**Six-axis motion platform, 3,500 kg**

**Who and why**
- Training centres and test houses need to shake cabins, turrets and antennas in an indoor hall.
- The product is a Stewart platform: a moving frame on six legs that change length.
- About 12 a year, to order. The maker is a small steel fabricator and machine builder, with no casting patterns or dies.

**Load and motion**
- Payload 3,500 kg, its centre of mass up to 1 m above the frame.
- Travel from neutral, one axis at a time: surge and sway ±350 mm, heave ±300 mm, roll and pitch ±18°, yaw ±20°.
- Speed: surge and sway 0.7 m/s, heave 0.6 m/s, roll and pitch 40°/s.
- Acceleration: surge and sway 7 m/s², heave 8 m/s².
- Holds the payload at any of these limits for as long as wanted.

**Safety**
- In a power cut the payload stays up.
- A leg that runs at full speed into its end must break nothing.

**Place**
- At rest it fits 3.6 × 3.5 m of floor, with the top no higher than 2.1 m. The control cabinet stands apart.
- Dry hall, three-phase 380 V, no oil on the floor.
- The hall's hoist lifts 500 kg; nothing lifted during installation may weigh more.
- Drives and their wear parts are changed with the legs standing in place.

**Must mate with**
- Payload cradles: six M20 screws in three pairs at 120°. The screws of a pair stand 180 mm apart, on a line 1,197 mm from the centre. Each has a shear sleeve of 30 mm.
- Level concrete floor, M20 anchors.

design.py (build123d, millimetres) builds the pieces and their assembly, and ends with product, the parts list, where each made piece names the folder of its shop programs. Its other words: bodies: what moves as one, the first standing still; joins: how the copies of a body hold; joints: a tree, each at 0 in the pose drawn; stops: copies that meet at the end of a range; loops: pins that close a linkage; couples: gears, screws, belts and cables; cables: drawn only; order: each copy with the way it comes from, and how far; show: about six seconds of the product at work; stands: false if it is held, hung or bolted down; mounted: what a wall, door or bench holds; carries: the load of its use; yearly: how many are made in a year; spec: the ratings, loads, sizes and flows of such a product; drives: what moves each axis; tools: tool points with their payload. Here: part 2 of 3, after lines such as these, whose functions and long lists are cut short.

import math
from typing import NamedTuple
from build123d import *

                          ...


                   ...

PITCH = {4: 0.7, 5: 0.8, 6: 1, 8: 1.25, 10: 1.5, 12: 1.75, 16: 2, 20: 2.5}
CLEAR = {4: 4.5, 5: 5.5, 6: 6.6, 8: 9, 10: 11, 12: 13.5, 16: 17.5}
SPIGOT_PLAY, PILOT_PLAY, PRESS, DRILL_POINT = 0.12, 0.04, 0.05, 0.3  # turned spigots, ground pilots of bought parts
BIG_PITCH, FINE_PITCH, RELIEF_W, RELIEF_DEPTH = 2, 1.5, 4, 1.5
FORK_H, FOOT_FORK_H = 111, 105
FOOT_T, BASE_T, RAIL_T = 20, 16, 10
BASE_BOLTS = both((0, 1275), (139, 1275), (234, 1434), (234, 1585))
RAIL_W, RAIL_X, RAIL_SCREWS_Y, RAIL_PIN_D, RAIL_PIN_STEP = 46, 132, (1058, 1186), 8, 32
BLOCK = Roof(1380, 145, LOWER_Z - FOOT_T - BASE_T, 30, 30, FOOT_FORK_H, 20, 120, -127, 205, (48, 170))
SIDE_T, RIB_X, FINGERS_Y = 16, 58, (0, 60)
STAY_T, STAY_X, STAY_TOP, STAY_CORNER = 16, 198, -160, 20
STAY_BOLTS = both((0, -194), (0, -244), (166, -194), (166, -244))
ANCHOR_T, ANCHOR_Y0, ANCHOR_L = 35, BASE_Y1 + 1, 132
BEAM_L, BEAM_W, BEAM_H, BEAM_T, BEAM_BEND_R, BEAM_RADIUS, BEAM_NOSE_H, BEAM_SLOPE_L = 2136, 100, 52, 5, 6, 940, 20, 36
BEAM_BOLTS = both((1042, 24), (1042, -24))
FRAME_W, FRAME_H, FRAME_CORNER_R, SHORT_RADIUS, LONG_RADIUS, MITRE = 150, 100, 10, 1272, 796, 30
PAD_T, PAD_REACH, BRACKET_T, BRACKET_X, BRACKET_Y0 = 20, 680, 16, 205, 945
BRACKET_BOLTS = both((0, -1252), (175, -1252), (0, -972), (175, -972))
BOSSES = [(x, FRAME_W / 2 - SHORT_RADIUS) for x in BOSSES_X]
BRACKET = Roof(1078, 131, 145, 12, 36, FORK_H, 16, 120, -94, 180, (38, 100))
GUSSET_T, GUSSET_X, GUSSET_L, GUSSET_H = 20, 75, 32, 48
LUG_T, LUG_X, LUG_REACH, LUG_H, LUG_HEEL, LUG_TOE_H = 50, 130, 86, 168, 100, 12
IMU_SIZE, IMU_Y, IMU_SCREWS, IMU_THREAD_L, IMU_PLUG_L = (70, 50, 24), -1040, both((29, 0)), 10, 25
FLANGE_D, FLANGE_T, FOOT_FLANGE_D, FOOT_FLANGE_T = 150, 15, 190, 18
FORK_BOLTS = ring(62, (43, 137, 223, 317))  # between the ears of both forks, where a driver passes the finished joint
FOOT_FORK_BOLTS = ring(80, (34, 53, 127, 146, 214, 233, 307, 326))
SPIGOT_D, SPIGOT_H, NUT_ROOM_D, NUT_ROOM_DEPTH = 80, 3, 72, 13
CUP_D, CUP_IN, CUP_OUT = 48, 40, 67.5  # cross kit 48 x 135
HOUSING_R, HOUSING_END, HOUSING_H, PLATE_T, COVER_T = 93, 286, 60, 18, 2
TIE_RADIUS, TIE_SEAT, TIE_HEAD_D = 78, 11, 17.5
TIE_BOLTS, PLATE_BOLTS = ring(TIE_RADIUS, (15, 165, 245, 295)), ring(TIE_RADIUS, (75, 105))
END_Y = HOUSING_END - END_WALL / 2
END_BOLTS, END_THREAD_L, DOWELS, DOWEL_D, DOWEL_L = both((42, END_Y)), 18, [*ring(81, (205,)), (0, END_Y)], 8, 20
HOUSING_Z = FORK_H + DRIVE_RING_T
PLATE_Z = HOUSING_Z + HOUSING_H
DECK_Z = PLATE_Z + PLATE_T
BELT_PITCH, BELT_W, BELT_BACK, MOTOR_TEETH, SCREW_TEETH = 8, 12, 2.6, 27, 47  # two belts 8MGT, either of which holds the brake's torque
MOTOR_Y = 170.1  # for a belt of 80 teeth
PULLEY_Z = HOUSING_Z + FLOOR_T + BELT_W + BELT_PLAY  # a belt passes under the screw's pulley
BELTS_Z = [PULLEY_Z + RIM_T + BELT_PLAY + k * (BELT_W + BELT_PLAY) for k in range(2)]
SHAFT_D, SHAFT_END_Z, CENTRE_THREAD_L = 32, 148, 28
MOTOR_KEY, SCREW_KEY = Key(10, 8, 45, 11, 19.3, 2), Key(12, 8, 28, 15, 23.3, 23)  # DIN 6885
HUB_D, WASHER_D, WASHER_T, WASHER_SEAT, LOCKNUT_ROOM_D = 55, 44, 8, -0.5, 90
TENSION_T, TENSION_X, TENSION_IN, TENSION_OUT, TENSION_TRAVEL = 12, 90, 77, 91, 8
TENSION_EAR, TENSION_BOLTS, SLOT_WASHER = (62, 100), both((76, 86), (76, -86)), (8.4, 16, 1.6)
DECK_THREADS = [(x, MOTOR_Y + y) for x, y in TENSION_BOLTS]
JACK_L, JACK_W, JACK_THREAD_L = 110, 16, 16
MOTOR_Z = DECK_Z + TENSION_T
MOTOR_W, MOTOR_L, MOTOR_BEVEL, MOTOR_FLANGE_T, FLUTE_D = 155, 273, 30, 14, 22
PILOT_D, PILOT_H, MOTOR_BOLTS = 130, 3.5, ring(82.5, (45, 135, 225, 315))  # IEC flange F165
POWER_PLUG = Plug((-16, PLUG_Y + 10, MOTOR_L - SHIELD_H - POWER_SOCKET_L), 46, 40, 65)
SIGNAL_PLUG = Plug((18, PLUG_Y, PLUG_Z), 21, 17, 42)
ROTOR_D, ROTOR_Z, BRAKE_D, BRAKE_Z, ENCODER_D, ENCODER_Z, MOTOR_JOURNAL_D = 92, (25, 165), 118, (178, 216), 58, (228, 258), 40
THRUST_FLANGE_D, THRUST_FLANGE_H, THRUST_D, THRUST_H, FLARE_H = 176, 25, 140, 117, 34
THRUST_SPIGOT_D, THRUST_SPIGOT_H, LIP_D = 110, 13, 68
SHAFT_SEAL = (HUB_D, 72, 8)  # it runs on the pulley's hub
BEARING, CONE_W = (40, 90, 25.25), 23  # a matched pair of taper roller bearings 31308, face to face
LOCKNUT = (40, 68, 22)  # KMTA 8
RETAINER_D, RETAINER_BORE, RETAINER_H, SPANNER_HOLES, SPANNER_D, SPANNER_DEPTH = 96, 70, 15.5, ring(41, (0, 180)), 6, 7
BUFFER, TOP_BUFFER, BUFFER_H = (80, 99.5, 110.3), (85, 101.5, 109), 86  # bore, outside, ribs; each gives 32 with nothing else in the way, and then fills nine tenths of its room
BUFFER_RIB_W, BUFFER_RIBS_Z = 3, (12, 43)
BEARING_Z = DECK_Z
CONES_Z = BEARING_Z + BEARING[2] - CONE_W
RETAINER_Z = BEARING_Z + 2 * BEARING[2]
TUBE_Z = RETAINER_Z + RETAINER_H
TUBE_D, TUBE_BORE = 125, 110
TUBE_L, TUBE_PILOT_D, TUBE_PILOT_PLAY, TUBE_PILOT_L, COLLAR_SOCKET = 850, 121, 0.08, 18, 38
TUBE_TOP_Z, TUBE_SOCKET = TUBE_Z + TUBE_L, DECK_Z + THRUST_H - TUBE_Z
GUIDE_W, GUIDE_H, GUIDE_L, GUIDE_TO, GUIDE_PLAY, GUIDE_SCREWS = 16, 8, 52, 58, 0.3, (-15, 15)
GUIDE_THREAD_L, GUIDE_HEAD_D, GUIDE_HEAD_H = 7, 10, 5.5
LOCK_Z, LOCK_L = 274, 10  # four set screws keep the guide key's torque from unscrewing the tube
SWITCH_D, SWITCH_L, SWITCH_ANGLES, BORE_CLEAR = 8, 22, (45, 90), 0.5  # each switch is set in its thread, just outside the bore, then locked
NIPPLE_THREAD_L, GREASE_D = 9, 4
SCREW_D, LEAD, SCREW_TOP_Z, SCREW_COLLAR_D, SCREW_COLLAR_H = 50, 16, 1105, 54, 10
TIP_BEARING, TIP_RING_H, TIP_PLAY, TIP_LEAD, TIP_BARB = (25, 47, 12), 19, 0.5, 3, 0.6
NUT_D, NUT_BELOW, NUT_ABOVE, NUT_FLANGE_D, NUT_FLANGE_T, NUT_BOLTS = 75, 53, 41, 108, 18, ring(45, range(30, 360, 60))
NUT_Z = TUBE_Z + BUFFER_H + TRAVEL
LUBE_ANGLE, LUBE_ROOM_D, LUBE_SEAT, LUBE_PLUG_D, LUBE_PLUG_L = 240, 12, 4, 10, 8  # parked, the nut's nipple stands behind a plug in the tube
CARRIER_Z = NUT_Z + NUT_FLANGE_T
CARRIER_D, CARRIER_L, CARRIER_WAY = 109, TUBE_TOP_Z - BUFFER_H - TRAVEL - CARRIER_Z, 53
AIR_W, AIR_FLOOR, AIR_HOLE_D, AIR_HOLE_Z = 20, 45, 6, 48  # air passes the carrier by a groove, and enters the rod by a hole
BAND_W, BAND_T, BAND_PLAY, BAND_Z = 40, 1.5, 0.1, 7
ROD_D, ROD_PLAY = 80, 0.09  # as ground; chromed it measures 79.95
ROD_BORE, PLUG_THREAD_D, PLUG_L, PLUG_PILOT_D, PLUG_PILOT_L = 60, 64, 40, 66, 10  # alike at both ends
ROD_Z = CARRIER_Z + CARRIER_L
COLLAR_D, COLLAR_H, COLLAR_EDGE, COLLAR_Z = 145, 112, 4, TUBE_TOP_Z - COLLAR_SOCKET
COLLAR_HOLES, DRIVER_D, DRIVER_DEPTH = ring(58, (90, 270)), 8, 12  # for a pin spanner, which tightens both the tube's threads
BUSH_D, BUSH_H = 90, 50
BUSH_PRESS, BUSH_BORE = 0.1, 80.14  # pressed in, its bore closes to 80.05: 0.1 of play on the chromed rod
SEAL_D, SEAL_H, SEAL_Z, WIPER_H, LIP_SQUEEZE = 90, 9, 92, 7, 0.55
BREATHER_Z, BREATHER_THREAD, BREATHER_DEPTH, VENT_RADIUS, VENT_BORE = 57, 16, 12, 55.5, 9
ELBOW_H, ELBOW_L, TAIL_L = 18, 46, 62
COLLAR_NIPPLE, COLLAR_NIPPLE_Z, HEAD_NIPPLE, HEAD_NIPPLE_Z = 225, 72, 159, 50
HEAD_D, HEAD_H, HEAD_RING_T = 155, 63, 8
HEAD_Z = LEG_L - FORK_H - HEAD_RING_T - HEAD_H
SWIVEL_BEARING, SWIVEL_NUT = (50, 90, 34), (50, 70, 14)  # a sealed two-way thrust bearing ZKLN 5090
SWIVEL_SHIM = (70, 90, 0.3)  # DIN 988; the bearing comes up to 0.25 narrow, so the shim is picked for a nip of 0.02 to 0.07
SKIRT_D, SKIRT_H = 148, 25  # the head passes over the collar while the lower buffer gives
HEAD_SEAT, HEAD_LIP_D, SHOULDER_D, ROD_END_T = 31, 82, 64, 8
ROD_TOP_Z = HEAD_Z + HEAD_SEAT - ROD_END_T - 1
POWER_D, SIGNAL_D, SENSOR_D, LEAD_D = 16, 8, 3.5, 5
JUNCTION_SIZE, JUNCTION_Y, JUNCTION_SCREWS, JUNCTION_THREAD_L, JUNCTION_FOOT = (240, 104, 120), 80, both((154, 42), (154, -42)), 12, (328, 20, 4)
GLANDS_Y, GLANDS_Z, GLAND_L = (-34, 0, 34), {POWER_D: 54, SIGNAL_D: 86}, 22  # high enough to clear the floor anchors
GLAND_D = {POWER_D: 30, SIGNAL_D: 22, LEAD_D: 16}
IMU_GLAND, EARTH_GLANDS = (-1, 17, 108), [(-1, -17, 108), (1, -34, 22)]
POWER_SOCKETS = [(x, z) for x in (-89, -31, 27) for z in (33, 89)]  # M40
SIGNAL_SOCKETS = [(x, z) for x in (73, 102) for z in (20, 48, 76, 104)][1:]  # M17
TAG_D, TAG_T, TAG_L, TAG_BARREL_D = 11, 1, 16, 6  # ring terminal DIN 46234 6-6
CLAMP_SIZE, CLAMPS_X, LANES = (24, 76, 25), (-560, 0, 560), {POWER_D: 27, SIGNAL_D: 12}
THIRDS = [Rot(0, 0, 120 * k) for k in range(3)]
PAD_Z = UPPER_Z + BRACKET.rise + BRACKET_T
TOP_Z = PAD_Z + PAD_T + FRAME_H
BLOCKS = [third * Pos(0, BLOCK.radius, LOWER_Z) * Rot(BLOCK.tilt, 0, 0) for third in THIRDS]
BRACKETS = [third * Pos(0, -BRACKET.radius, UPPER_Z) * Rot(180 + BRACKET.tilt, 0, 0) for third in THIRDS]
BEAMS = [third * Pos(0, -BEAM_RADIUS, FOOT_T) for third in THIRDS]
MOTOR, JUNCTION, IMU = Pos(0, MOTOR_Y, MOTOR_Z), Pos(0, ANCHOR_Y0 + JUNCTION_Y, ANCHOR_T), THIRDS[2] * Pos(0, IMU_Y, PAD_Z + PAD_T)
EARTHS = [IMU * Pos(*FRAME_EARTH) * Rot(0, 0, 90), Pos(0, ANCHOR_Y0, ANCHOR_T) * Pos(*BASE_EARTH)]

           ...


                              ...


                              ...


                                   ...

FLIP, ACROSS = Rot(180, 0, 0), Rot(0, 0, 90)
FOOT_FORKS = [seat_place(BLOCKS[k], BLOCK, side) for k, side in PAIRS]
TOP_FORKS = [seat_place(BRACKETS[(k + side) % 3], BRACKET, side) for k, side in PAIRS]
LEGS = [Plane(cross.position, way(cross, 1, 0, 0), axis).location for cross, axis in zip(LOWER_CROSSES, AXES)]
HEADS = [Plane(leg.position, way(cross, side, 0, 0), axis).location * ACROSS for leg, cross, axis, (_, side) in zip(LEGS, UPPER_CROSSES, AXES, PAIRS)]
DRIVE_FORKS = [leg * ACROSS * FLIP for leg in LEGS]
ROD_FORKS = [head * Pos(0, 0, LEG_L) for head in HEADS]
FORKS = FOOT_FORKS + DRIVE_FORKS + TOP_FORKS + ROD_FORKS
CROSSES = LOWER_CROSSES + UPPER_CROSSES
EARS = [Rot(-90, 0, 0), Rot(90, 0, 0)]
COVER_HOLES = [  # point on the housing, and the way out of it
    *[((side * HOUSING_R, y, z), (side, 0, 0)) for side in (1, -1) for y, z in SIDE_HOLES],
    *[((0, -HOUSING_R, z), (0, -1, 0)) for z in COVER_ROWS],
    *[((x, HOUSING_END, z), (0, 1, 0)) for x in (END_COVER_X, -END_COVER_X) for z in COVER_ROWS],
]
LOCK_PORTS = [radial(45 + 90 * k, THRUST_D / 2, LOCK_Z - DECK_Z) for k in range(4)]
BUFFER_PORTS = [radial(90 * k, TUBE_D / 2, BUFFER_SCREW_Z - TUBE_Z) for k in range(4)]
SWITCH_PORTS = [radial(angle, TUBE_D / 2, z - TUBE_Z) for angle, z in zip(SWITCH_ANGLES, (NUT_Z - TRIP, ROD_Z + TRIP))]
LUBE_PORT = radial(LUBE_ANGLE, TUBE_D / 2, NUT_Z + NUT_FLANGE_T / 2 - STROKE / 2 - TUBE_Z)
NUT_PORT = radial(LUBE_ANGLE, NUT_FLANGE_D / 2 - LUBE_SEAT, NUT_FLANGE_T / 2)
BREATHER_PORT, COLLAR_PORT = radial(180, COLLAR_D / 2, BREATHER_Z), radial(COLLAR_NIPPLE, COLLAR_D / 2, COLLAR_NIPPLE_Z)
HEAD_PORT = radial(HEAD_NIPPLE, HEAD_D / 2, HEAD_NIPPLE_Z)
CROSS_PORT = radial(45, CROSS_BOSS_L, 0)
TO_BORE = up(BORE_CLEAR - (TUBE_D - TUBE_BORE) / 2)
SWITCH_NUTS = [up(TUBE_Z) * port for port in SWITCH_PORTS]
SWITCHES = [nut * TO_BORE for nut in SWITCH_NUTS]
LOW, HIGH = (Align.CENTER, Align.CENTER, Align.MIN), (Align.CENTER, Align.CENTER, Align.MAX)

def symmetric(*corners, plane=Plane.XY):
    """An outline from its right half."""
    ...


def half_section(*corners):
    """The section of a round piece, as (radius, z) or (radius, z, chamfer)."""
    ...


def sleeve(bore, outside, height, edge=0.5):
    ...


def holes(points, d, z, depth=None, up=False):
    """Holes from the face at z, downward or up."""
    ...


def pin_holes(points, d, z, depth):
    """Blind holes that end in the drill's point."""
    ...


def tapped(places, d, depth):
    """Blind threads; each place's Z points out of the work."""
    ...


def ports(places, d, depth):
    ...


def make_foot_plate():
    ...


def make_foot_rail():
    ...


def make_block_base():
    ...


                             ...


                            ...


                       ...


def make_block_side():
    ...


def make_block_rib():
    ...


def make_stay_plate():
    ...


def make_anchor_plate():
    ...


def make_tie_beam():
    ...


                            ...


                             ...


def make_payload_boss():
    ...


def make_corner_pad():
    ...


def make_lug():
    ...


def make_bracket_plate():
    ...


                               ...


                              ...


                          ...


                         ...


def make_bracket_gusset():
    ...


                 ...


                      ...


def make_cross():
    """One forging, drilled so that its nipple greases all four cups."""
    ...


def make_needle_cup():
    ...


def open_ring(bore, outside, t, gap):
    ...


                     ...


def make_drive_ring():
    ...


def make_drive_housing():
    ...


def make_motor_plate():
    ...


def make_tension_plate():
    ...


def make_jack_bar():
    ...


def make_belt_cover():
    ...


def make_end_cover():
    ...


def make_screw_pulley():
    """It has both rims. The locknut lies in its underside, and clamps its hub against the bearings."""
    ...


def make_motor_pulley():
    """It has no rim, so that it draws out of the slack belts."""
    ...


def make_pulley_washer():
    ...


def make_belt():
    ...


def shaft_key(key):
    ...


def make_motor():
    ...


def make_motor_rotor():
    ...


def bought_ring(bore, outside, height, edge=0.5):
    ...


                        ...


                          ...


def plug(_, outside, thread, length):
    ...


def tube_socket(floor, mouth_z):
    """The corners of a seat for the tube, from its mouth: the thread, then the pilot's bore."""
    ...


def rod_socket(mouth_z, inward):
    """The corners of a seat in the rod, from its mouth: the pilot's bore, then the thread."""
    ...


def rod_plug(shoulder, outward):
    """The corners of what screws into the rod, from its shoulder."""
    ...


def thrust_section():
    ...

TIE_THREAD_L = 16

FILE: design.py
def make_bearing_housing():
    with BuildPart() as part:
        revolve(thrust_section())
        tapped([Pos(x, y, 0) * FLIP for x, y in TIE_BOLTS + PLATE_BOLTS], 10, TIE_THREAD_L)
        ports(LOCK_PORTS, 6, LOCK_L + 2)
    return part.part


def make_bearing_retainer():
    nose = BEARING[1] / 2 - 1
    with BuildPart() as part:
        revolve(half_section((RETAINER_BORE / 2, 0, 0.5), (nose, 0, 0.5), (nose, 2), (RETAINER_D / 2, 2, 1.5), (RETAINER_D / 2, RETAINER_H, 1.5), (RETAINER_BORE / 2, RETAINER_H, 0.5)))
        pin_holes(SPANNER_HOLES, SPANNER_D, RETAINER_H, SPANNER_DEPTH)
    return part.part


def buffer(bore, outside, ribs_d):
    """A sleeve that thickens into the room round it as it is crushed; two thin ribs centre it."""
    r = outside / 2
    ribs = [corner for z in BUFFER_RIBS_Z for corner in ((r, z), (ribs_d / 2, z), (ribs_d / 2, z + BUFFER_RIB_W), (r, z + BUFFER_RIB_W))]
    with BuildPart() as part:
        revolve(half_section((bore / 2, 0, 0.5), (r, 0, 0.5), *ribs, (r, BUFFER_H, 0.5), (bore / 2, BUFFER_H, 0.5)))
    return part.part


def make_buffer(): return buffer(*BUFFER)
def make_top_buffer(): return buffer(*TOP_BUFFER)


def inner_ring(bore, outside, width): return bought_ring(bore, 0.6 * bore + 0.4 * outside, width)
def outer_ring(bore, outside, width): return bought_ring(0.6 * bore + 0.4 * outside + 0.1, outside, width)


def locknut(bore, outside, height):
    with BuildPart() as part:
        revolve(half_section((bore / 2, 0), (bore / 2 + 5, 0), (bore / 2 + 5, 1), (outside / 2, 2), (outside / 2, height, 0.5), (bore / 2, height)))
        with PolarLocations(outside / 2, 4):
            Box(5, 6, height, align=LOW, mode=Mode.SUBTRACT)
    return part.part


def make_screw_locknut():
    bore, outside, height = LOCKNUT
    with BuildPart() as part:
        revolve(sleeve(bore, outside, height))
        holes(ring(28, (0, 180)), 4.3, height, 6)
    return part.part


def make_ball_screw():
    collar, tip = CONES_Z + 2 * CONE_W - PULLEY_Z, SCREW_TOP_Z - PULLEY_Z
    journal, small, groove = BEARING[0] / 2, TIP_BEARING[0] / 2, tip + TIP_BEARING[2]
    with BuildPart() as part:
        revolve(half_section((0, 0), (journal, 0, 1), (journal, collar), (SCREW_COLLAR_D / 2, collar, 0.5), (SCREW_COLLAR_D / 2, collar + SCREW_COLLAR_H, 0.5),
                             (SCREW_D / 2, collar + SCREW_COLLAR_H), (SCREW_D / 2, tip - 4, 1), (small + 3, tip - 4), (small + 3, tip), (small, tip), (small, groove),
                             (small - 0.55, groove), (small - 0.55, groove + 1.3), (small, groove + 1.3), (small, groove + 5, 1), (0, groove + 5)))
        add(shaft_key(SCREW_KEY), mode=Mode.SUBTRACT)
    return part.part


def air_groove(length):
    with Locations((AIR_FLOOR, 0, 0)):
        Box(TUBE_BORE / 2 - AIR_FLOOR, AIR_W, length, align=(Align.MIN, Align.CENTER, Align.MIN), mode=Mode.SUBTRACT)


def make_ball_nut():
    bore, body, top = SCREW_D / 2 + 0.05, (NUT_D - PILOT_PLAY) / 2, NUT_FLANGE_T + NUT_ABOVE
    with BuildPart() as part:
        revolve(half_section((bore, -NUT_BELOW), (body, -NUT_BELOW, 1), (body, 0), (NUT_FLANGE_D / 2, 0, 1), (NUT_FLANGE_D / 2, NUT_FLANGE_T),
                             (body, NUT_FLANGE_T), (body, top, 1), (bore, top)))
        holes(NUT_BOLTS, CLEAR[8], NUT_FLANGE_T)
        holes(NUT_BOLTS, 14, NUT_FLANGE_T / 2)
        air_groove(NUT_FLANGE_T)
        ports([NUT_PORT * up(LUBE_SEAT)], LUBE_ROOM_D, LUBE_SEAT)
        ports([NUT_PORT], 6, NIPPLE_THREAD_L)
        ports([NUT_PORT], GREASE_D, NUT_FLANGE_D / 2 - bore)
    return part.part


BAND_SEAT_D, GUIDE_FLOOR, NUT_THREAD_L = TUBE_BORE - BAND_PLAY - 2 * BAND_T, GUIDE_TO - GUIDE_PLAY - GUIDE_H, 19


def carrier_section():
    r, pocket, band_top = CARRIER_D / 2, NUT_ABOVE + 1, BAND_Z + BAND_W + 0.2
    return half_section((NUT_D / 2, 0, 1), (r, 0, 1), (r, BAND_Z), (BAND_SEAT_D / 2, BAND_Z), (BAND_SEAT_D / 2, band_top), (r, band_top), (r, CARRIER_L, 1),
                        *rod_plug(CARRIER_L, 1), (CARRIER_WAY / 2, CARRIER_L + PLUG_L, 0.5), (CARRIER_WAY / 2, pocket), (NUT_D / 2, pocket))


def make_nut_carrier():
    with BuildPart() as part:
        revolve(carrier_section())
        tapped([Pos(x, y, 0) * FLIP for x, y in NUT_BOLTS], 8, NUT_THREAD_L)
        with Locations((-GUIDE_FLOOR, 0, 0)):
            Box(GUIDE_H, GUIDE_W, CARRIER_L, align=(Align.MAX, Align.CENTER, Align.MIN), mode=Mode.SUBTRACT)
        tapped([radial(180, GUIDE_FLOOR, CARRIER_L / 2 + z) for z in GUIDE_SCREWS], 5, GUIDE_THREAD_L)
        air_groove(CARRIER_L)
        ports([radial(0, AIR_FLOOR, AIR_HOLE_Z)], AIR_HOLE_D, AIR_FLOOR)
    return part.part


def make_guide_band(): return open_ring(BAND_SEAT_D, TUBE_BORE - BAND_PLAY, BAND_W, GUIDE_W + 2)


def make_guide_key():
    with BuildPart() as part:
        with BuildSketch():
            RectangleRounded(GUIDE_L, GUIDE_W - SPIGOT_PLAY, 2)
        extrude(amount=GUIDE_H)
        with Locations(*[(x, 0, GUIDE_H) for x in GUIDE_SCREWS]):
            CounterBoreHole(CLEAR[5] / 2, GUIDE_HEAD_D / 2, GUIDE_HEAD_H)
    return part.part


def make_tip_ring():
    """It snaps over the tip bearing: a barb below, a lip above."""
    r, seat_r, top = (ROD_BORE - TIP_PLAY) / 2, (TIP_BEARING[1] - 0.08) / 2, TIP_LEAD + TIP_BEARING[2]
    with BuildPart() as part:
        revolve(half_section((seat_r, TIP_LEAD), (seat_r - TIP_BARB, TIP_LEAD), (seat_r - TIP_BARB, 1.4), (seat_r + 0.2, 0), (r, 0, 1.5), (r, TIP_RING_H, 1.5),
                             (seat_r - 2.5, TIP_RING_H, 0.5), (seat_r - 2.5, top), (seat_r, top)))
    return part.part


ROD_L = ROD_TOP_Z - ROD_Z


def rod_section(stock=0):
    r = (ROD_D - ROD_PLAY) / 2 + stock
    return half_section(*rod_socket(0, 1)[::-1], (r, 0, 0.5), (r, ROD_L, 1), *rod_socket(ROD_L, -1))


def make_rod():
    with BuildPart() as part:
        revolve(rod_section())
    return part.part


def tube_section(stock=0):
    """The wide chamfer at the top leads the air round to the collar's vent."""
    bore, pilot, step = TUBE_BORE / 2 - stock, (TUBE_PILOT_D - TUBE_PILOT_PLAY) / 2 + stock, TUBE_PILOT_L + 1
    return half_section((bore, 0, 1), (pilot, 0, 0.5), (pilot, step), (TUBE_D / 2, step, 1.5), (TUBE_D / 2, TUBE_L - step, 1.5), (pilot, TUBE_L - step),
                        (pilot, TUBE_L, 0.5), (bore, TUBE_L, 2.5))


def make_tube():
    with BuildPart() as part:
        revolve(tube_section())
        Box(GUIDE_TO, GUIDE_W, TUBE_L, align=(Align.MAX, Align.CENTER, Align.MIN), mode=Mode.SUBTRACT)
        ports(BUFFER_PORTS, 6, 10)
        ports(SWITCH_PORTS, SWITCH_D, 10)
        ports([LUBE_PORT], LUBE_PLUG_D, 10)
    return part.part


def collar_section():
    way_r, bush_top = ROD_D / 2 + 0.5, COLLAR_SOCKET + BUSH_H
    return half_section((COLLAR_D / 2, 0, 2), (COLLAR_D / 2, COLLAR_H, COLLAR_EDGE), (SEAL_D / 2, COLLAR_H, 0.5), (SEAL_D / 2, COLLAR_H - WIPER_H), (way_r, COLLAR_H - WIPER_H),
                        (way_r, SEAL_Z + SEAL_H), (SEAL_D / 2, SEAL_Z + SEAL_H), (SEAL_D / 2, SEAL_Z), (way_r, SEAL_Z), (way_r, bush_top), (BUSH_D / 2, bush_top),
                        (BUSH_D / 2, COLLAR_SOCKET, 0.5), *tube_socket(COLLAR_SOCKET, 0)[::-1])


BREATHER_CORE_L, COLLAR_DUCT_L = 21, (COLLAR_D - BUSH_D) / 2 + 2


def make_collar():
    with BuildPart() as part:
        revolve(collar_section())
        ports([BREATHER_PORT], BREATHER_THREAD, BREATHER_DEPTH)
        ports([BREATHER_PORT], BREATHER_THREAD - FINE_PITCH, BREATHER_CORE_L)
        holes([(-VENT_RADIUS, 0)], VENT_BORE, BREATHER_Z, BREATHER_Z - COLLAR_SOCKET)
        ports([COLLAR_PORT], 6, NIPPLE_THREAD_L)
        ports([COLLAR_PORT], 5, COLLAR_DUCT_L)
        pin_holes(COLLAR_HOLES, DRIVER_D, COLLAR_H, DRIVER_DEPTH)
    return part.part


GREASE_Z = COLLAR_NIPPLE_Z - COLLAR_SOCKET
BUSH_PORT = radial(COLLAR_NIPPLE, BUSH_D / 2, GREASE_Z)


def bush_section():
    """A grease groove outside and one inside, so that it goes in any way round."""
    r, bore, low, high = (BUSH_D + BUSH_PRESS) / 2, BUSH_BORE / 2, GREASE_Z - 3, GREASE_Z + 3
    return half_section((bore, 0.5, 1), (r, 0.5, 0.5), (r, low), (r - 1, low), (r - 1, high), (r, high), (r, BUSH_H, 1),
                        (bore, BUSH_H, 1), (bore, high), (bore + 1, high), (bore + 1, low), (bore, low))


def make_rod_bush():
    with BuildPart() as part:
        revolve(bush_section())
        ports([BUSH_PORT], GREASE_D, 7)
    return part.part


def lip_seal(shaft, outside, height):
    """A sealing ring whose lip presses on the shaft."""
    lip = shaft / 2 - LIP_SQUEEZE
    with BuildPart() as part:
        revolve(half_section((lip + 1, 0), (outside / 2 + 0.05, 0), (outside / 2 + 0.05, height), (outside / 2 - 1.5, height), (outside / 2 - 2, height / 2),
                             (lip + 2.5, height / 2), (lip + 1.5, height), (lip, height), (lip, height - 1)))
    return part.part


def make_breather():
    with BuildPart() as part:
        Cylinder(BREATHER_THREAD / 2, 9, align=HIGH)
        with BuildSketch():
            RegularPolygon(9.5, 6, major_radius=False)
        extrude(amount=ELBOW_H - 11)
        with Locations((0, 0, ELBOW_H)):
            Box(22, 20, 22)
        for x, af in ((11, 21), (ELBOW_L - 9, 19)):
            with BuildSketch(Plane.YZ.offset(-x)):
                with Locations((0, ELBOW_H)):
                    RegularPolygon(af / 2, 6, major_radius=False, rotation=30)
            extrude(amount=-18)
        with Locations((-ELBOW_L / 2, 0, ELBOW_H)):
            Cylinder(8, ELBOW_L, rotation=(0, 90, 0))
        with Locations((-ELBOW_L, 0, ELBOW_H)):
            Cylinder(7, 26, align=LOW)
            Cylinder(5.5, TAIL_L, align=LOW)
        holes([(0, 0)], VENT_BORE, ELBOW_H + 5, ELBOW_H + 14)
        holes([(-ELBOW_L, 0)], VENT_BORE, ELBOW_H - 5, TAIL_L + 5, up=True)
        ports([facing((0, 0, ELBOW_H), (1, 0, 0))], VENT_BORE - 0.5, ELBOW_L)
    return part.part


def make_grease_nipple():
    with BuildPart() as part:
        revolve(half_section((0, -5.5), (3, -5.5, 0.5), (3, 0), (2.2, 0), (2.2, 4.5), (3.25, 5.5), (3.25, 7), (2, 8.5), (0, 8.5)))
        with BuildSketch():
            RegularPolygon(4.5, 6, major_radius=False)
        extrude(amount=3)
    return part.part


def make_nut_nipple():
    with BuildPart() as part:
        with BuildSketch():
            RegularPolygon(3.5, 6, major_radius=False)
        extrude(amount=3)
        revolve(half_section((0, -6.5), (3, -6.5, 0.5), (3, 0), (0, 0)))
        with Locations((0, 0, 3)):
            Cone(1, 3, 1.5, align=HIGH, mode=Mode.SUBTRACT)
    return part.part


def make_end_switch():
    with BuildPart() as part:
        revolve(half_section((0, 0), (SWITCH_D / 2, 0, 0.5), (SWITCH_D / 2, SWITCH_L, 0.5), (0, SWITCH_L)))
    return part.part


SWIVEL_Z = HEAD_Z + HEAD_SEAT
SWIVEL_NUT_Z = SWIVEL_Z + SWIVEL_BEARING[2]
ROD_END_H, DRIVER_HOLES = SWIVEL_NUT_Z + SWIVEL_NUT[2] + 1 - ROD_TOP_Z, ring(14, (0, 180))  # a pin spanner here tightens both the rod's threads


def rod_end_section():
    seat_z, journal = SWIVEL_Z - ROD_TOP_Z, SWIVEL_BEARING[0] / 2
    top, flange = SWIVEL_NUT_Z - ROD_TOP_Z, (ROD_D - ROD_PLAY) / 2
    return half_section((0, -PLUG_L), *rod_plug(0, -1)[::-1], (flange, 0, 0.5), (flange, ROD_END_T, 0.5), (SHOULDER_D / 2, ROD_END_T), (SHOULDER_D / 2, seat_z), (journal, seat_z),
                        (journal, top - 3), (journal - 1.2, top - 3), (journal - 1.2, top), (journal, top), (journal, ROD_END_H, 1), (0, ROD_END_H))


def make_rod_end():
    with BuildPart() as part:
        revolve(rod_end_section())
        pin_holes(DRIVER_HOLES, DRIVER_D, ROD_END_H, DRIVER_DEPTH)
    return part.part


def head_section():
    bore, lip = SWIVEL_BEARING[1] / 2, HEAD_SEAT - SWIVEL_SHIM[2]
    return half_section((SKIRT_D / 2, 0, 0.5), (HEAD_D / 2, 0, 1.5), (HEAD_D / 2, HEAD_H, 0.5), (bore, HEAD_H, 1), (bore, lip),
                        (HEAD_LIP_D / 2, lip), (HEAD_LIP_D / 2, SKIRT_H, 0.5), (SKIRT_D / 2, SKIRT_H))


HEAD_THREAD_L = 21


def make_rod_head():
    with BuildPart() as part:
        revolve(head_section())
        tapped([Pos(x, y, HEAD_H) for x, y in FORK_BOLTS], 12, HEAD_THREAD_L)
        ports([HEAD_PORT], 6, NIPPLE_THREAD_L)
        ports([HEAD_PORT], 5, 40)
    return part.part


def head_ring_section():
    """It centres on the bearing's outer ring, and nips it as its rim seats."""
    recess, depth = (SWIVEL_BEARING[1] + SPIGOT_PLAY) / 2, SWIVEL_NUT_Z - HEAD_Z - HEAD_H - PILOT_PLAY
    return half_section((recess, 0, 0.5), (HEAD_D / 2, 0, 0.5), (HEAD_D / 2, HEAD_RING_T, 0.5), (SPIGOT_D / 2, HEAD_RING_T, 0.5), (SPIGOT_D / 2, depth), (recess, depth))


def make_head_ring():
    with BuildPart() as part:
        revolve(head_ring_section())
        holes(FORK_BOLTS, CLEAR[12], HEAD_RING_T)
    return part.part


# Wiring and standard parts

def make_inertial_unit():
    length, width, height = IMU_SIZE
    with BuildPart() as part:
        extrude(symmetric((length / 2, -width / 2, 4), (length / 2, width / 2, 4)), 4)
        extrude(symmetric((22, -width / 2, 4), (22, width / 2, 4)), height)
        with Locations(facing((0, width / 2, height / 2), (0, 1, 0))):
            Cylinder(7, IMU_PLUG_L, align=LOW)
        holes(IMU_SCREWS, CLEAR[5], 4)
    return part.part


def make_junction_box():
    length, width, height = JUNCTION_SIZE
    glands = [(side, y, z, d) for side in (1, -1) for y in GLANDS_Y for d, z in GLANDS_Z.items()]
    glands += [(*place, LEAD_D) for place in (IMU_GLAND, *EARTH_GLANDS)]
    with BuildPart() as part:
        with BuildSketch():
            with Locations(*[(0, y) for x, y in JUNCTION_SCREWS if x > 0]):
                RectangleRounded(*JUNCTION_FOOT[:2], 6)
        extrude(amount=JUNCTION_FOOT[2])
        with BuildSketch():
            RectangleRounded(length, width, 2)
        extrude(amount=height)
        for side, y, z, d in glands:
            with Locations(facing((side * length / 2, y, z), (side, 0, 0))):
                Cylinder(GLAND_D[d] / 2, GLAND_L, align=LOW)
        for sockets, mate in ((POWER_SOCKETS, POWER_PLUG), (SIGNAL_SOCKETS, SIGNAL_PLUG)):
            with Locations(*[facing((x, width / 2, z), (0, 1, 0)) for x, z in sockets]):
                Cylinder(mate.thread / 2, mate.thread / 2, align=LOW)
        holes(JUNCTION_SCREWS, CLEAR[6], JUNCTION_FOOT[2])
    return part.part


def make_earth_tag():
    with BuildPart() as part:
        with BuildSketch():
            Circle(TAG_D / 2)
            Rectangle(TAG_L - 1, TAG_BARREL_D - 2, align=(Align.MIN, Align.CENTER))
            Circle(CLEAR[6] / 2, mode=Mode.SUBTRACT)
        extrude(amount=TAG_T)
        with Locations(facing((TAG_L, 0, TAG_BARREL_D / 2 + 0.2), (1, 0, 0))):
            Cylinder(TAG_BARREL_D / 2, 7, align=HIGH)
    return part.part


def make_cable_clamp():
    length, width, height = CLAMP_SIZE
    with BuildPart() as part:
        with BuildSketch(Plane.YZ):
            add(symmetric((width / 2, 0), (width / 2, height, 4)))
            for d, y in LANES.items():
                with Locations(*both((y, 0))):
                    SlotOverall(2 * d, d, 90, mode=Mode.SUBTRACT)
        extrude(amount=length / 2, both=True)
        holes([(0, 0)], CLEAR[5], height)
    return part.part


def socket_screw(d, length):
    head, key = {5: (8.5, 4), 6: (10, 5), 8: (13, 6), 10: (16, 8), 12: (18, 10), 16: (24, 14)}[d]
    with BuildPart() as part:
        revolve(half_section((0, -length), (d / 2, -length, 0.6), (d / 2, 0), (head / 2, 0), (head / 2, d, d / 10), (0, d)))
        with BuildSketch(Plane.XY.offset(d)):
            RegularPolygon(key / 2, 6, major_radius=False)
        extrude(amount=-0.55 * d, mode=Mode.SUBTRACT)
    return part.part


def button_screw(length):
    with BuildPart() as part:
        revolve(half_section((0, -length), (3, -length, 0.6), (3, 0), (5.25, 0), (5.25, 0.6), (4.4, 1.9), (2.6, 3.3), (0, 3.3)))
        with BuildSketch(Plane.XY.offset(3.3)):
            RegularPolygon(2, 6, major_radius=False)
        extrude(amount=-2.1, mode=Mode.SUBTRACT)
    return part.part


def countersunk_screw(d, length):
    with BuildPart() as part:
        revolve(half_section((0, -length), (d / 2, -length, 1.2), (d / 2, -0.62 * d), (1.12 * d, 0), (0, 0)))
        with BuildSketch():
            RegularPolygon(d / 3, 6, major_radius=False)
        extrude(amount=-4.3, mode=Mode.SUBTRACT)
    return part.part


def set_screw(d, length):
    with BuildPart() as part:
        revolve(half_section((0, -length), (d / 2, -length, 1), (d / 2, 0, 0.5), (0, 0)))
        with BuildSketch():
            RegularPolygon(d / 4, 6, major_radius=False)
        extrude(amount=-3.5, mode=Mode.SUBTRACT)
    return part.part


def thin_nut():
    with BuildPart() as part:
        with BuildSketch():
            RegularPolygon(6.5, 6, major_radius=False)
            Circle(SWITCH_D / 2, mode=Mode.SUBTRACT)
        extrude(amount=4)
    return part.part


def dowel():
    with BuildPart() as part:
        revolve(half_section((0, 0), (DOWEL_D / 2, 0, 0.8), (DOWEL_D / 2, DOWEL_L, 0.8), (0, DOWEL_L)))
    return part.part


def copies(piece, frames, *places):
    """A copy at each of these places, in each frame."""
    return [frame * place * piece for frame in frames for place in places or [Pos()]]


def pattern(points, z, turn=Rot()): return [Pos(x, y, z) * turn for x, y in points]
def on_edge(x, t): return Pos(x - t / 2, 0, 0) * Plane.YZ.location
def across_ridge(y): return Pos(0, y, 0) * Plane.XZ.location


if __name__ == "__main__":
    SCREW_END, SHAFT_END = up(PULLEY_Z), Pos(0, MOTOR_Y, SHAFT_END_Z)
    SEAT, TOP_SEAT = up(-BLOCK.fork - BLOCK.t), up(-BRACKET.fork - BRACKET.t)
    m16, m12, nipple = socket_screw(16, 35), socket_screw(12, 35), make_grease_nipple()
    assembly = Compound(children=[
        *copies(make_foot_plate(), THIRDS),  # Foot plate
        *copies(make_foot_rail(), THIRDS, *pattern(both((RAIL_X, 0)), FOOT_T)),  # Foot rail
        *copies(countersunk_screw(12, 25), THIRDS, *pattern(both(*[(RAIL_X, y) for y in RAIL_SCREWS_Y]), FOOT_T + RAIL_T)),  # Rail screw
        *copies(make_block_base(), THIRDS, up(FOOT_T)),  # Block base
        *copies(make_block_seat_right(), FOOT_FORKS[0::2], SEAT),  # Block seat right
        *copies(make_block_seat_left(), FOOT_FORKS[1::2], SEAT),  # Block seat left
        *copies(make_block_back(), BLOCKS, across_ridge(BLOCK.outer)),  # Block back
        *copies(make_block_side(), BLOCKS, *[on_edge(side * (BLOCK.width - SIDE_T / 2), SIDE_T) for side in (1, -1)]),  # Block side
        *copies(make_block_rib(), BLOCKS, on_edge(RIB_X, SIDE_T), on_edge(-RIB_X, SIDE_T)),  # Block rib
        *copies(m16, THIRDS, *pattern(BASE_BOLTS, FOOT_T + BASE_T)),  # Block screw
        *copies(make_anchor_plate(), THIRDS, Pos(0, ANCHOR_Y0, 0)),  # Anchor plate
        *copies(make_stay_plate(), BLOCKS, across_ridge(BLOCK.outer + STAY_T)),  # Stay plate
        *copies(m16, BLOCKS, *[across_ridge(BLOCK.outer + STAY_T) * place for place in pattern(STAY_BOLTS, 0, FLIP)]),  # Stay screw
        *copies(make_tie_beam(), BEAMS),  # Tie beam
        *copies(socket_screw(12, 20), BEAMS, *pattern(BEAM_BOLTS, BEAM_T)),  # Beam screw
        *copies(make_cable_clamp(), BEAMS, *[Pos(x, 0, BEAM_T) for x in CLAMPS_X]),  # Cable clamp
        *copies(socket_screw(5, 30), BEAMS, *[Pos(x, 0, BEAM_T + CLAMP_SIZE[2]) for x in CLAMPS_X]),  # Clamp screw
        JUNCTION * make_junction_box(),  # Junction box-1
        *copies(socket_screw(6, 12), [JUNCTION], *pattern(JUNCTION_SCREWS, JUNCTION_FOOT[2])),  # Junction screw
        *copies(make_long_frame_tube(), THIRDS, Pos(0, LONG_RADIUS - FRAME_W / 2, TOP_Z - FRAME_H / 2)),  # Long frame tube
        *copies(make_short_frame_tube(), THIRDS, Pos(0, FRAME_W / 2 - SHORT_RADIUS, TOP_Z - FRAME_H / 2) * Rot(0, 0, 180)),  # Short frame tube
        *copies(make_corner_pad(), THIRDS, up(PAD_Z)),  # Corner pad
        *copies(make_payload_boss(), THIRDS, *pattern(BOSSES, TOP_Z - FRAME_H)),  # Payload boss
        *copies(make_lug(), THIRDS, *[Pos(0, LONG_RADIUS - FRAME_W, TOP_Z) * on_edge(x, LUG_T) for x in (LUG_X, -LUG_X)]),  # Lug
        *copies(make_bracket_plate(), THIRDS, up(PAD_Z - BRACKET_T)),  # Bracket plate
        *copies(make_bracket_seat_right(), [seat_place(frame, BRACKET, 1) for frame in BRACKETS], TOP_SEAT),  # Bracket seat right
        *copies(make_bracket_seat_left(), [seat_place(frame, BRACKET, -1) for frame in BRACKETS], TOP_SEAT),  # Bracket seat left
        *copies(make_bracket_front(), BRACKETS, across_ridge(BRACKET.outer)),  # Bracket front
        *copies(make_bracket_back(), BRACKETS, across_ridge(BRACKET.inner + BRACKET.t)),  # Bracket back
        *copies(make_bracket_gusset(), BRACKETS, on_edge(GUSSET_X, GUSSET_T), on_edge(-GUSSET_X, GUSSET_T)),  # Bracket gusset
        *copies(m16, THIRDS, *pattern(BRACKET_BOLTS, PAD_Z - BRACKET_T, FLIP)),  # Bracket screw
        IMU * make_inertial_unit(),  # Inertial unit-1
        *copies(socket_screw(5, 12), [IMU], *pattern(IMU_SCREWS, 4)),  # Inertial unit screw
        *copies(make_earth_tag(), EARTHS),  # Earth tag
        *copies(socket_screw(6, 10), EARTHS, up(TAG_T)),  # Earth screw
        *copies(make_foot_fork(), FOOT_FORKS),  # Foot fork
        *copies(m12, FOOT_FORKS, *pattern(FOOT_FORK_BOLTS, FOOT_FLANGE_T - FOOT_FORK_H)),  # Foot fork screw
        *copies(make_fork(), DRIVE_FORKS + TOP_FORKS + ROD_FORKS),  # Fork
        *copies(socket_screw(12, 30), TOP_FORKS, *pattern(FORK_BOLTS, FLANGE_T - FORK_H)),  # Fork screw
        *copies(m12, DRIVE_FORKS, *pattern(FORK_BOLTS, FLANGE_T - FORK_H)),  # Drive fork screw
        *copies(socket_screw(12, 40), ROD_FORKS, *pattern(FORK_BOLTS, FLANGE_T - FORK_H)),  # Head screw

        *copies(make_cross(), CROSSES),  # Cross
        *copies(nipple, CROSSES, CROSS_PORT),  # Cross nipple
        *copies(make_needle_cup(), FORKS, *EARS),  # Needle cup
        *copies(make_cup_ring(), FORKS, *[ear * up(CUP_OUT) for ear in EARS]),  # Cup ring
        *copies(make_drive_ring(), LEGS, up(FORK_H)),  # Drive ring
        *copies(make_drive_housing(), LEGS, up(HOUSING_Z)),  # Drive housing
        *copies(make_motor_plate(), LEGS, up(PLATE_Z)),  # Motor plate
        *copies(dowel(), LEGS, *pattern(DOWELS, PLATE_Z - DOWEL_L / 2)),  # Dowel
        *copies(socket_screw(10, 80), LEGS, *pattern(TIE_BOLTS, HOUSING_Z + TIE_SEAT, FLIP)),  # Tie screw
        *copies(socket_screw(10, 30), LEGS, *pattern(PLATE_BOLTS, PLATE_Z, FLIP)),  # Plate screw
        *copies(make_jack_bar(), LEGS, Pos(0, END_Y, DECK_Z)),  # Jack bar
        *copies(socket_screw(8, 45), LEGS, *pattern(END_BOLTS, MOTOR_Z)),  # Jack bar screw
        *copies(socket_screw(6, 30), LEGS, facing((0, END_Y + JACK_W / 2, DECK_Z + TENSION_T / 2), (0, 1, 0))),  # Jack screw
        *copies(make_tension_plate(), LEGS, Pos(0, MOTOR_Y, DECK_Z)),  # Tension plate
        *copies(bought_ring(*SLOT_WASHER, 0.1), LEGS, *pattern(DECK_THREADS, MOTOR_Z)),  # Tension washer
        *copies(socket_screw(8, 30), LEGS, *pattern(DECK_THREADS, MOTOR_Z + SLOT_WASHER[2])),  # Tension screw
        *copies(make_belt_cover(), LEGS, up(HOUSING_Z)),  # Belt cover
        *copies(make_end_cover(), LEGS, up(HOUSING_Z) * across_ridge(HOUSING_END + COVER_T)),  # End cover
        *copies(button_screw(10), LEGS, *[up(HOUSING_Z) * facing(point, out) * up(COVER_T) for point, out in COVER_HOLES]),  # Cover screw
        *copies(make_motor(), LEGS, MOTOR),  # Motor
        *copies(make_motor_rotor(), LEGS, MOTOR),  # Motor rotor
        *copies(make_motor_brake(), LEGS, MOTOR * up(BRAKE_Z[0])),  # Motor brake
        *copies(make_motor_encoder(), LEGS, MOTOR * up(ENCODER_Z[0])),  # Motor encoder
        *copies(socket_screw(10, 25), LEGS, *[MOTOR * place for place in pattern(MOTOR_BOLTS, MOTOR_FLANGE_T)]),  # Motor screw
        *copies(plug(*POWER_PLUG), LEGS, MOTOR * Pos(POWER_PLUG.at)),  # Power plug
        *copies(plug(*SIGNAL_PLUG), LEGS, MOTOR * Pos(SIGNAL_PLUG.at)),  # Signal plug
        *copies(make_screw_pulley(), LEGS, SCREW_END),  # Screw pulley
        *copies(make_motor_pulley(), LEGS, Pos(0, MOTOR_Y, PULLEY_Z)),  # Motor pulley
        *copies(shaft_key(SCREW_KEY), LEGS, SCREW_END),  # Screw key
        *copies(shaft_key(MOTOR_KEY), LEGS, SHAFT_END),  # Motor key
        *copies(make_pulley_washer(), LEGS, SHAFT_END * up(WASHER_SEAT) * FLIP),  # Pulley washer
        *copies(countersunk_screw(12, 25), LEGS, SHAFT_END * up(WASHER_SEAT - WASHER_T) * FLIP),  # Pulley screw
        *copies(make_belt(), LEGS, *[up(z) for z in BELTS_Z]),  # Belt
        *copies(make_bearing_housing(), LEGS, up(DECK_Z)),  # Bearing housing
        *copies(lip_seal(*SHAFT_SEAL), LEGS, up(DECK_Z - THRUST_SPIGOT_H)),  # Shaft seal
        *copies(outer_ring(*BEARING), LEGS, up(BEARING_Z), up(BEARING_Z + BEARING[2])),  # Thrust bearing outer ring
        *copies(inner_ring(*BEARING[:2], CONE_W), LEGS, up(CONES_Z), up(CONES_Z + CONE_W)),  # Thrust bearing inner ring
        *copies(make_bearing_retainer(), LEGS, up(RETAINER_Z)),  # Bearing retainer
        *copies(make_screw_locknut(), LEGS, up(PULLEY_Z + LOCKNUT[2]) * FLIP),  # Screw locknut
        *copies(make_buffer(), LEGS, up(TUBE_Z)),  # Buffer
        *copies(make_top_buffer(), LEGS, up(TUBE_TOP_Z) * FLIP),  # Top buffer
        *copies(button_screw(10), LEGS, *[up(TUBE_Z) * port for port in BUFFER_PORTS]),  # Buffer screw
        *copies(make_ball_screw(), LEGS, SCREW_END),  # Ball screw
        *copies(make_ball_nut(), LEGS, up(NUT_Z)),  # Ball nut
        *copies(make_nut_nipple(), LEGS, up(NUT_Z) * NUT_PORT),  # Nut nipple
        *copies(socket_screw(8, 25), LEGS, *pattern(NUT_BOLTS, NUT_Z + NUT_FLANGE_T / 2, FLIP)),  # Nut screw
        *copies(make_nut_carrier(), LEGS, up(CARRIER_Z)),  # Nut carrier
        *copies(make_guide_band(), LEGS, up(CARRIER_Z + BAND_Z + 0.1) * Rot(0, 0, 180)),  # Guide band
        *copies(make_guide_key(), LEGS, radial(180, GUIDE_FLOOR, CARRIER_Z + CARRIER_L / 2)),  # Guide key
        *copies(socket_screw(5, 8), LEGS, *[radial(180, GUIDE_FLOOR + GUIDE_H - GUIDE_HEAD_H, CARRIER_Z + CARRIER_L / 2 + z) for z in GUIDE_SCREWS]),  # Guide key screw
        *copies(bought_ring(*TIP_BEARING, 0.3), LEGS, up(SCREW_TOP_Z)),  # Tip bearing
        *copies(make_tip_ring(), LEGS, up(SCREW_TOP_Z - TIP_LEAD)),  # Tip ring
        *copies(open_ring(TIP_BEARING[0] - 1.1, TIP_BEARING[0] + 5, 1.2, 4), LEGS, up(SCREW_TOP_Z + TIP_BEARING[2])),  # Tip circlip
        *copies(make_rod(), LEGS, up(ROD_Z)),  # Rod
        *copies(make_tube(), LEGS, up(TUBE_Z)),  # Tube
        *copies(set_screw(6, LOCK_L), LEGS, *[up(DECK_Z) * port * up(LOCK_L - (THRUST_D - TUBE_PILOT_D + TUBE_PILOT_PLAY) / 2) for port in LOCK_PORTS]),  # Tube lock screw
        *copies(set_screw(LUBE_PLUG_D, LUBE_PLUG_L), LEGS, up(TUBE_Z) * LUBE_PORT * TO_BORE * up(LUBE_PLUG_L)),  # Tube plug
        *copies(make_collar(), LEGS, up(COLLAR_Z)),  # Collar
        *copies(make_rod_bush(), LEGS, up(TUBE_TOP_Z)),  # Rod bush
        *copies(lip_seal(ROD_D, SEAL_D, SEAL_H), LEGS, up(COLLAR_Z + SEAL_Z + SEAL_H) * FLIP),  # Rod seal
        *copies(lip_seal(ROD_D, SEAL_D, WIPER_H), LEGS, up(COLLAR_Z + COLLAR_H - WIPER_H)),  # Wiper
        *copies(make_breather(), LEGS, up(COLLAR_Z) * BREATHER_PORT),  # Breather
        *copies(make_end_switch(), LEGS, *SWITCHES),  # End switch
        *copies(thin_nut(), LEGS, *SWITCH_NUTS),  # Switch nut
        *copies(nipple, LEGS, up(COLLAR_Z) * COLLAR_PORT),  # Grease nipple
        *copies(nipple, HEADS, up(HEAD_Z) * HEAD_PORT),  # Head nipple
        *copies(make_rod_end(), LEGS, up(ROD_TOP_Z)),  # Rod end
        *copies(inner_ring(*SWIVEL_BEARING), LEGS, up(SWIVEL_Z)),  # Swivel bearing inner ring
        *copies(outer_ring(*SWIVEL_BEARING), HEADS, up(SWIVEL_Z)),  # Swivel bearing outer ring
        *copies(bought_ring(*SWIVEL_SHIM, 0.05), HEADS, up(SWIVEL_Z - SWIVEL_SHIM[2])),  # Swivel shim
        *copies(locknut(*SWIVEL_NUT), LEGS, up(SWIVEL_NUT_Z)),  # Swivel locknut
        *copies(make_rod_head(), HEADS, up(HEAD_Z)),  # Rod head
        *copies(make_head_ring(), HEADS, up(HEAD_Z + HEAD_H)),  # Head ring
    ])


def of(group, *pieces):
    """The copies that belong to one foot, leg, joint or fork. A piece is its name, or (name, copies in each group)."""
    counted = [(piece, 1) if isinstance(piece, str) else piece for piece in pieces]
    return [f"{name}-{group * count + n + 1}" for name, count in counted for n in range(count)]


def made(name, material, finish, **more): return {name: {"folder": name.lower().replace(" ", "_"), "material": material, "finish": finish, **more}}
def bought(name, what, finish, **more): return {name: {"bought": what, "finish": finish, **more}}
def thread(male, d, z0, z1, pitch=None, at=Pos()): return {"male": male, "d": d, "pitch": pitch or PITCH[d], "from": (at * up(z0)).position, "to": (at * up(z1)).position}


ORANGE, BLACK, BLACKENED, BRIGHT, EARTH_GREEN = "#e2501e paint", "#1c1c1b paint", "blackened steel", "zinc steel", "#2f5d2a plastic"
S355, C45, ALLOY = "structural steel S355", "steel C45", "alloy steel 42CrMo4"  # 42CrMo4 comes quenched and tempered
MOTOR_NM, PEAK_NM, MOTOR_RPM = 28, 95, 4600  # lasting at standstill; the drive's limit; top speed
SERVO = (f"synchronous servo motor 400 V {MOTOR_RPM} rpm, {MOTOR_NM} N m at standstill, 105 N m peak, "
         "with thermal protector, 24 V brake 60 N m and multi-turn absolute encoder")
BALL_SCREW = f"ball screw {SCREW_D} x {LEAD} with preloaded centre-flange nut, ends and flange machined to drawing"
THRUST_BEARING = "taper roller bearing 31308, 40 x 90 x 25.25, of a matched pair DF"
SWIVEL = "sealed two-way angular contact thrust bearing ZKLN 5090-2RS, 50 x 90 x 34"
NIPPLE = {"what": "grease nipple DIN 71412 A M6", "finish": BRIGHT, "grams": 3, "threads": [thread(True, 6, 0, -5.5)]}
RETAINED, PLUG_STEP, TUBE_STEP = TUBE_Z - DECK_Z, PLUG_PILOT_L + RELIEF_W, TUBE_PILOT_L + RELIEF_W
# Socket cap screws are of class 10.9. All screws, and the threads of retainer, carrier, rod end and collar, get threadlocker; the earth screws stay dry.
# The tube's keyway and holes, and the collar's, are placed from a jig that screws home on the thread, so they stand alike on every leg.
PIECES = {
    **made("Foot plate", S355, ORANGE), **made("Foot rail", S355, ORANGE), **made("Block base", S355, ORANGE),
    **made("Block seat right", S355, ORANGE), **made("Block seat left", S355, ORANGE), **made("Block back", S355, ORANGE),
    **made("Block side", S355, ORANGE), **made("Block rib", S355, ORANGE), **made("Anchor plate", S355, ORANGE), **made("Stay plate", S355, ORANGE),
    **made("Tie beam", "mild steel S235", BLACK), **made("Long frame tube", S355, BLACK), **made("Short frame tube", S355, BLACK),
    **made("Corner pad", S355, BLACK), **made("Payload boss", S355, BLACK), **made("Lug", S355, BLACK), **made("Bracket plate", S355, ORANGE),
    **made("Bracket seat right", S355, ORANGE), **made("Bracket seat left", S355, ORANGE), **made("Bracket front", S355, ORANGE),
    **made("Bracket back", S355, ORANGE), **made("Bracket gusset", S355, ORANGE),
    **made("Foot fork", ALLOY, BLACK), **made("Fork", ALLOY, BLACK), **made("Drive ring", C45, BRIGHT),
    **made("Drive housing", S355, BLACK), **made("Motor plate", S355, BLACK), **made("Jack bar", S355, BLACKENED),
    **made("Tension plate", S355, BLACK), **made("Belt cover", "aluminium 5052-H32", BLACK), **made("End cover", "aluminium 5052-H32", BLACK),
    **made("Pulley washer", C45, BLACKENED),
    **made("Bearing housing", C45, BLACK, threads=[thread(False, TUBE_D, RETAINED + TUBE_STEP, THRUST_H, BIG_PITCH),
                                                   thread(False, RETAINER_D, RETAINED - RETAINER_H - 1 + RELIEF_W, RETAINED, BIG_PITCH)]),
    **made("Bearing retainer", C45, BLACKENED, threads=[thread(True, RETAINER_D, 2, RETAINER_H, BIG_PITCH)]),
    **made("Buffer", "TPU", "#c98a2b plastic"), **made("Top buffer", "TPU", "#c98a2b plastic"),  # 64 Shore D
    **made("Nut carrier", C45, "steel", threads=[thread(True, PLUG_THREAD_D, CARRIER_L + PLUG_STEP, CARRIER_L + PLUG_L, BIG_PITCH)]),
    **made("Guide key", "phosphor bronze", "bronze"), **made("Tip ring", "acetal (POM)", "white plastic"),
    **made("Rod", C45, "chrome", threads=[thread(False, PLUG_THREAD_D, PLUG_PILOT_L + 1, PLUG_L + 1, BIG_PITCH, end) for end in (Pos(), up(ROD_L) * FLIP)]),
    **made("Tube", S355, ORANGE, inside="steel", threads=[thread(True, TUBE_D, TUBE_PILOT_L + 1, depth, BIG_PITCH, end)
                                                          for end, depth in ((Pos(), TUBE_SOCKET), (up(TUBE_L) * FLIP, COLLAR_SOCKET))]),
    **made("Collar", C45, BLACK, threads=[thread(False, TUBE_D, 0, COLLAR_SOCKET - TUBE_STEP, BIG_PITCH)]),
    **made("Rod bush", "phosphor bronze", "bronze"),
    **made("Rod end", ALLOY, "steel", threads=[thread(True, PLUG_THREAD_D, -PLUG_L, -PLUG_STEP, BIG_PITCH),
                                               thread(True, SWIVEL_NUT[0], SWIVEL_NUT_Z - ROD_TOP_Z, ROD_END_H, FINE_PITCH)]),
    **made("Rod head", C45, BLACK), **made("Head ring", C45, BRIGHT),
    **bought("Motor", SERVO, BLACK, grams=19500, threads=[thread(False, mate.thread, 0, 12, 1, Pos(mate.at)) for mate in (POWER_PLUG, SIGNAL_PLUG)]),
    **bought("Motor rotor", SERVO, "steel", grams=7500, threads=[thread(False, 12, SHAFT_END_Z - MOTOR_Z, SHAFT_END_Z - MOTOR_Z + CENTRE_THREAD_L)]),
    **bought("Motor brake", SERVO, BLACKENED, grams=2600), **bought("Motor encoder", SERVO, "grey plastic", grams=250),
    **bought("Power plug", "keyed M40 servo power plug 630 V, 75 A lasting, 4 + 4 poles", "black plastic", grams=330, threads=[thread(True, POWER_PLUG.thread, 0, 10, 1)]),
    **bought("Signal plug", "keyed M17 signal plug, 17 poles", "black plastic", grams=50, threads=[thread(True, SIGNAL_PLUG.thread, 0, 10, 1)]),
    **bought("Belt", "toothed belt 640-8MGT-12, polyurethane with carbon cords", "black rubber", material="rubber", grams=37),
    **bought("Screw pulley", f"hobbed timing pulley {SCREW_TEETH}-8MGT with two flanges, bored and keyed, its hub ground for a seal", "phosphated steel", material=C45),
    **bought("Motor pulley", f"hobbed timing pulley {MOTOR_TEETH}-8MGT, bored and keyed", "phosphated steel", material=C45),
    **{name: {"bought": f"parallel key DIN 6885 A {key.w} x {key.h} x {key.length}", "finish": "steel", "material": C45} for name, key in (("Screw key", SCREW_KEY), ("Motor key", MOTOR_KEY))},
    **bought("Ball screw", BALL_SCREW, "steel", grams=13200, threads=[thread(True, LOCKNUT[0], 0, LOCKNUT[2] + 2, FINE_PITCH)]),
    **bought("Ball nut", BALL_SCREW, "steel", grams=2700, threads=[thread(False, 6, 0, -NIPPLE_THREAD_L, at=NUT_PORT)]),
    **bought("Thrust bearing outer ring", THRUST_BEARING, "steel", grams=460), **bought("Thrust bearing inner ring", THRUST_BEARING, "steel", grams=280),
    **bought("Swivel bearing outer ring", SWIVEL, "steel", grams=520), **bought("Swivel bearing inner ring", SWIVEL, "steel", grams=360),
    **bought("Screw locknut", "precision locknut KMTA 8, M40 x 1.5, with locking pins", BLACKENED, grams=400, threads=[thread(False, LOCKNUT[0], 0, LOCKNUT[2], FINE_PITCH)]),
    **bought("Swivel locknut", "self-locking slotted nut GUK M50 x 1.5", "steel", grams=180, threads=[thread(False, SWIVEL_NUT[0], 0, SWIVEL_NUT[2], FINE_PITCH)]),
    **bought("Swivel shim", "shim ring DIN 988 70 x 90, a pack of 0.2 to 0.65 picked in steps of 0.05", "steel", material="steel DC01"),
    **bought("Tip bearing", "BEARING 6005", "steel"),
    **bought("Tip circlip", "circlip DIN 471 25 x 1.2", BLACKENED, material="spring steel", flexible=True),
    **bought("Cross", "forged cross of a universal joint kit 48 x 135, journals hardened and ground", "steel", material="case-hardening steel 16MnCr5",
             threads=[thread(False, 6, 0, -NIPPLE_THREAD_L, at=CROSS_PORT)]),
    **bought("Needle cup", "sealed needle bearing cup of a universal joint kit, 32 x 48", "steel", material="bearing steel 100Cr6", grams=210),
    **bought("Cup ring", "circlip DIN 472 48 x 1.75", BRIGHT, material="spring steel", flexible=True),
    **bought("Guide band", "split guide band 110 x 107 x 40, bronze-filled PTFE", "#8a6f4a plastic", material="PTFE", grams=60, flexible=True),
    **bought("Rod seal", "rod lip seal 80 x 90 x 9, NBR", "black rubber", material="rubber NBR"),
    **bought("Wiper", "rod wiper 80 x 90 x 7, NBR", "black rubber", material="rubber NBR"),
    **bought("Shaft seal", "radial shaft seal 55 x 72 x 8 for 1 bar, FKM", "black rubber", material="rubber FKM"),
    **bought("Breather", "breather elbow M16 x 1.5 with filter and hose tail", "nickel", grams=180, threads=[thread(True, BREATHER_THREAD, 0, -9, FINE_PITCH)]),
    **bought("End switch", "inductive proximity sensor M8 x 1, 24 V, 3 mm", "nickel", grams=12, threads=[thread(True, SWITCH_D, 0, SWITCH_L, 1)]),
    **bought("Grease nipple", **NIPPLE), **bought("Head nipple", **NIPPLE), **bought("Cross nipple", **NIPPLE),
    **bought("Nut nipple", "funnel grease nipple DIN 3405 A M6", BRIGHT, grams=2, threads=[thread(True, 6, 0, -6.5)]),
    **bought("Tube plug", "taper screw plug DIN 906, fine thread 10 x 1", ORANGE, grams=3, threads=[thread(True, LUBE_PLUG_D, 0, -LUBE_PLUG_L, 1)]),
    **bought("Inertial unit", "inertial measurement unit 24 V 2 W, CAN, with M12 plug", BLACK, grams=180),
    **bought("Junction box", "connector box IP66 with earth bar, 15 shield glands, 6 keyed M40 sockets 630 V 75 A and 7 keyed M17 sockets", BLACK, grams=4500),
    **bought("Earth tag", "ring terminal DIN 46234 6-6", "nickel", material="copper"), **bought("Earth screw", "ISO4762 M6x10", BRIGHT),
    **bought("Cable clamp", "cable clamp, 2 x 16 and 2 x 8", "black plastic", material="PA6"), **bought("Clamp screw", "ISO4762 M5x30", BRIGHT),
    **bought("Switch nut", "thin lock nut, fine thread 8 x 1", "nickel", grams=3, threads=[thread(False, SWITCH_D, 0, 4, 1)]), **bought("Dowel", "ISO2338 8x20", "steel"),
    **bought("Rail screw", "ISO10642 M12x25", BRIGHT), **bought("Cover screw", "ISO7380 M6x10", "stainless steel"), **bought("Buffer screw", "ISO7380 M6x10", "stainless steel"),
    **bought("Tube lock screw", "ISO4026 M6x10", BRIGHT), **bought("Pulley screw", "ISO10642 M12x25", BRIGHT), **bought("Tension washer", "ISO7089 M8", BRIGHT),
    **{name: {"bought": f"ISO4762 {size}", "finish": BLACKENED} for name, size in {
        "Block screw": "M16x35", "Stay screw": "M16x35", "Bracket screw": "M16x35", "Beam screw": "M12x20", "Foot fork screw": "M12x35",
        "Fork screw": "M12x30", "Drive fork screw": "M12x35", "Head screw": "M12x40", "Tie screw": "M10x80", "Motor screw": "M10x25", "Plate screw": "M10x30",
        "Jack bar screw": "M8x45", "Tension screw": "M8x30", "Nut screw": "M8x25", "Jack screw": "M6x30", "Guide key screw": "M5x8",
        "Inertial unit screw": "M5x12", "Junction screw": "M6x12"}.items()},
}
CUPS, CROSS = (("Needle cup", 2), ("Cup ring", 2)), ("Cross", "Cross nipple")
BLOCK_PARTS = ("Block base", ("Block rib", 2), "Block back", ("Block side", 2), "Block seat right", "Block seat left")
BRACKET_PARTS = ("Bracket plate", "Bracket front", "Bracket back", ("Bracket gusset", 2), "Bracket seat right", "Bracket seat left")
BODIES = {"base": [], "frame": ["Inertial unit-1", *of(0, ("Inertial unit screw", 2), "Earth tag", "Earth screw")]}
JOINTS, LOOPS, COUPLES, STOPS, DRIVES, JOINS, ORDER = [], [], [], [], [], [], []
BELT_RATIO = SCREW_TEETH / MOTOR_TEETH
THRUST_PER_NM = BELT_RATIO * 2 * math.pi / (LEAD / 1000) * 0.9  # ball screw and belt lose a tenth


def hinge(name, on, moves, at, axis): return {"name": name, "type": "hinge", "on": on, "moves": moves, "at": at, "axis": axis}
def put(names, direction, travel): return {"put": names, "from": direction, "travel": travel}
def join(kind, piece, others): JOINS.extend([piece, other, kind] for other in others)


def group(name, first, *steps):
    ORDER.append({"group": name, "steps": [{"put": first}, *steps]})
    return [f"@{name}"]
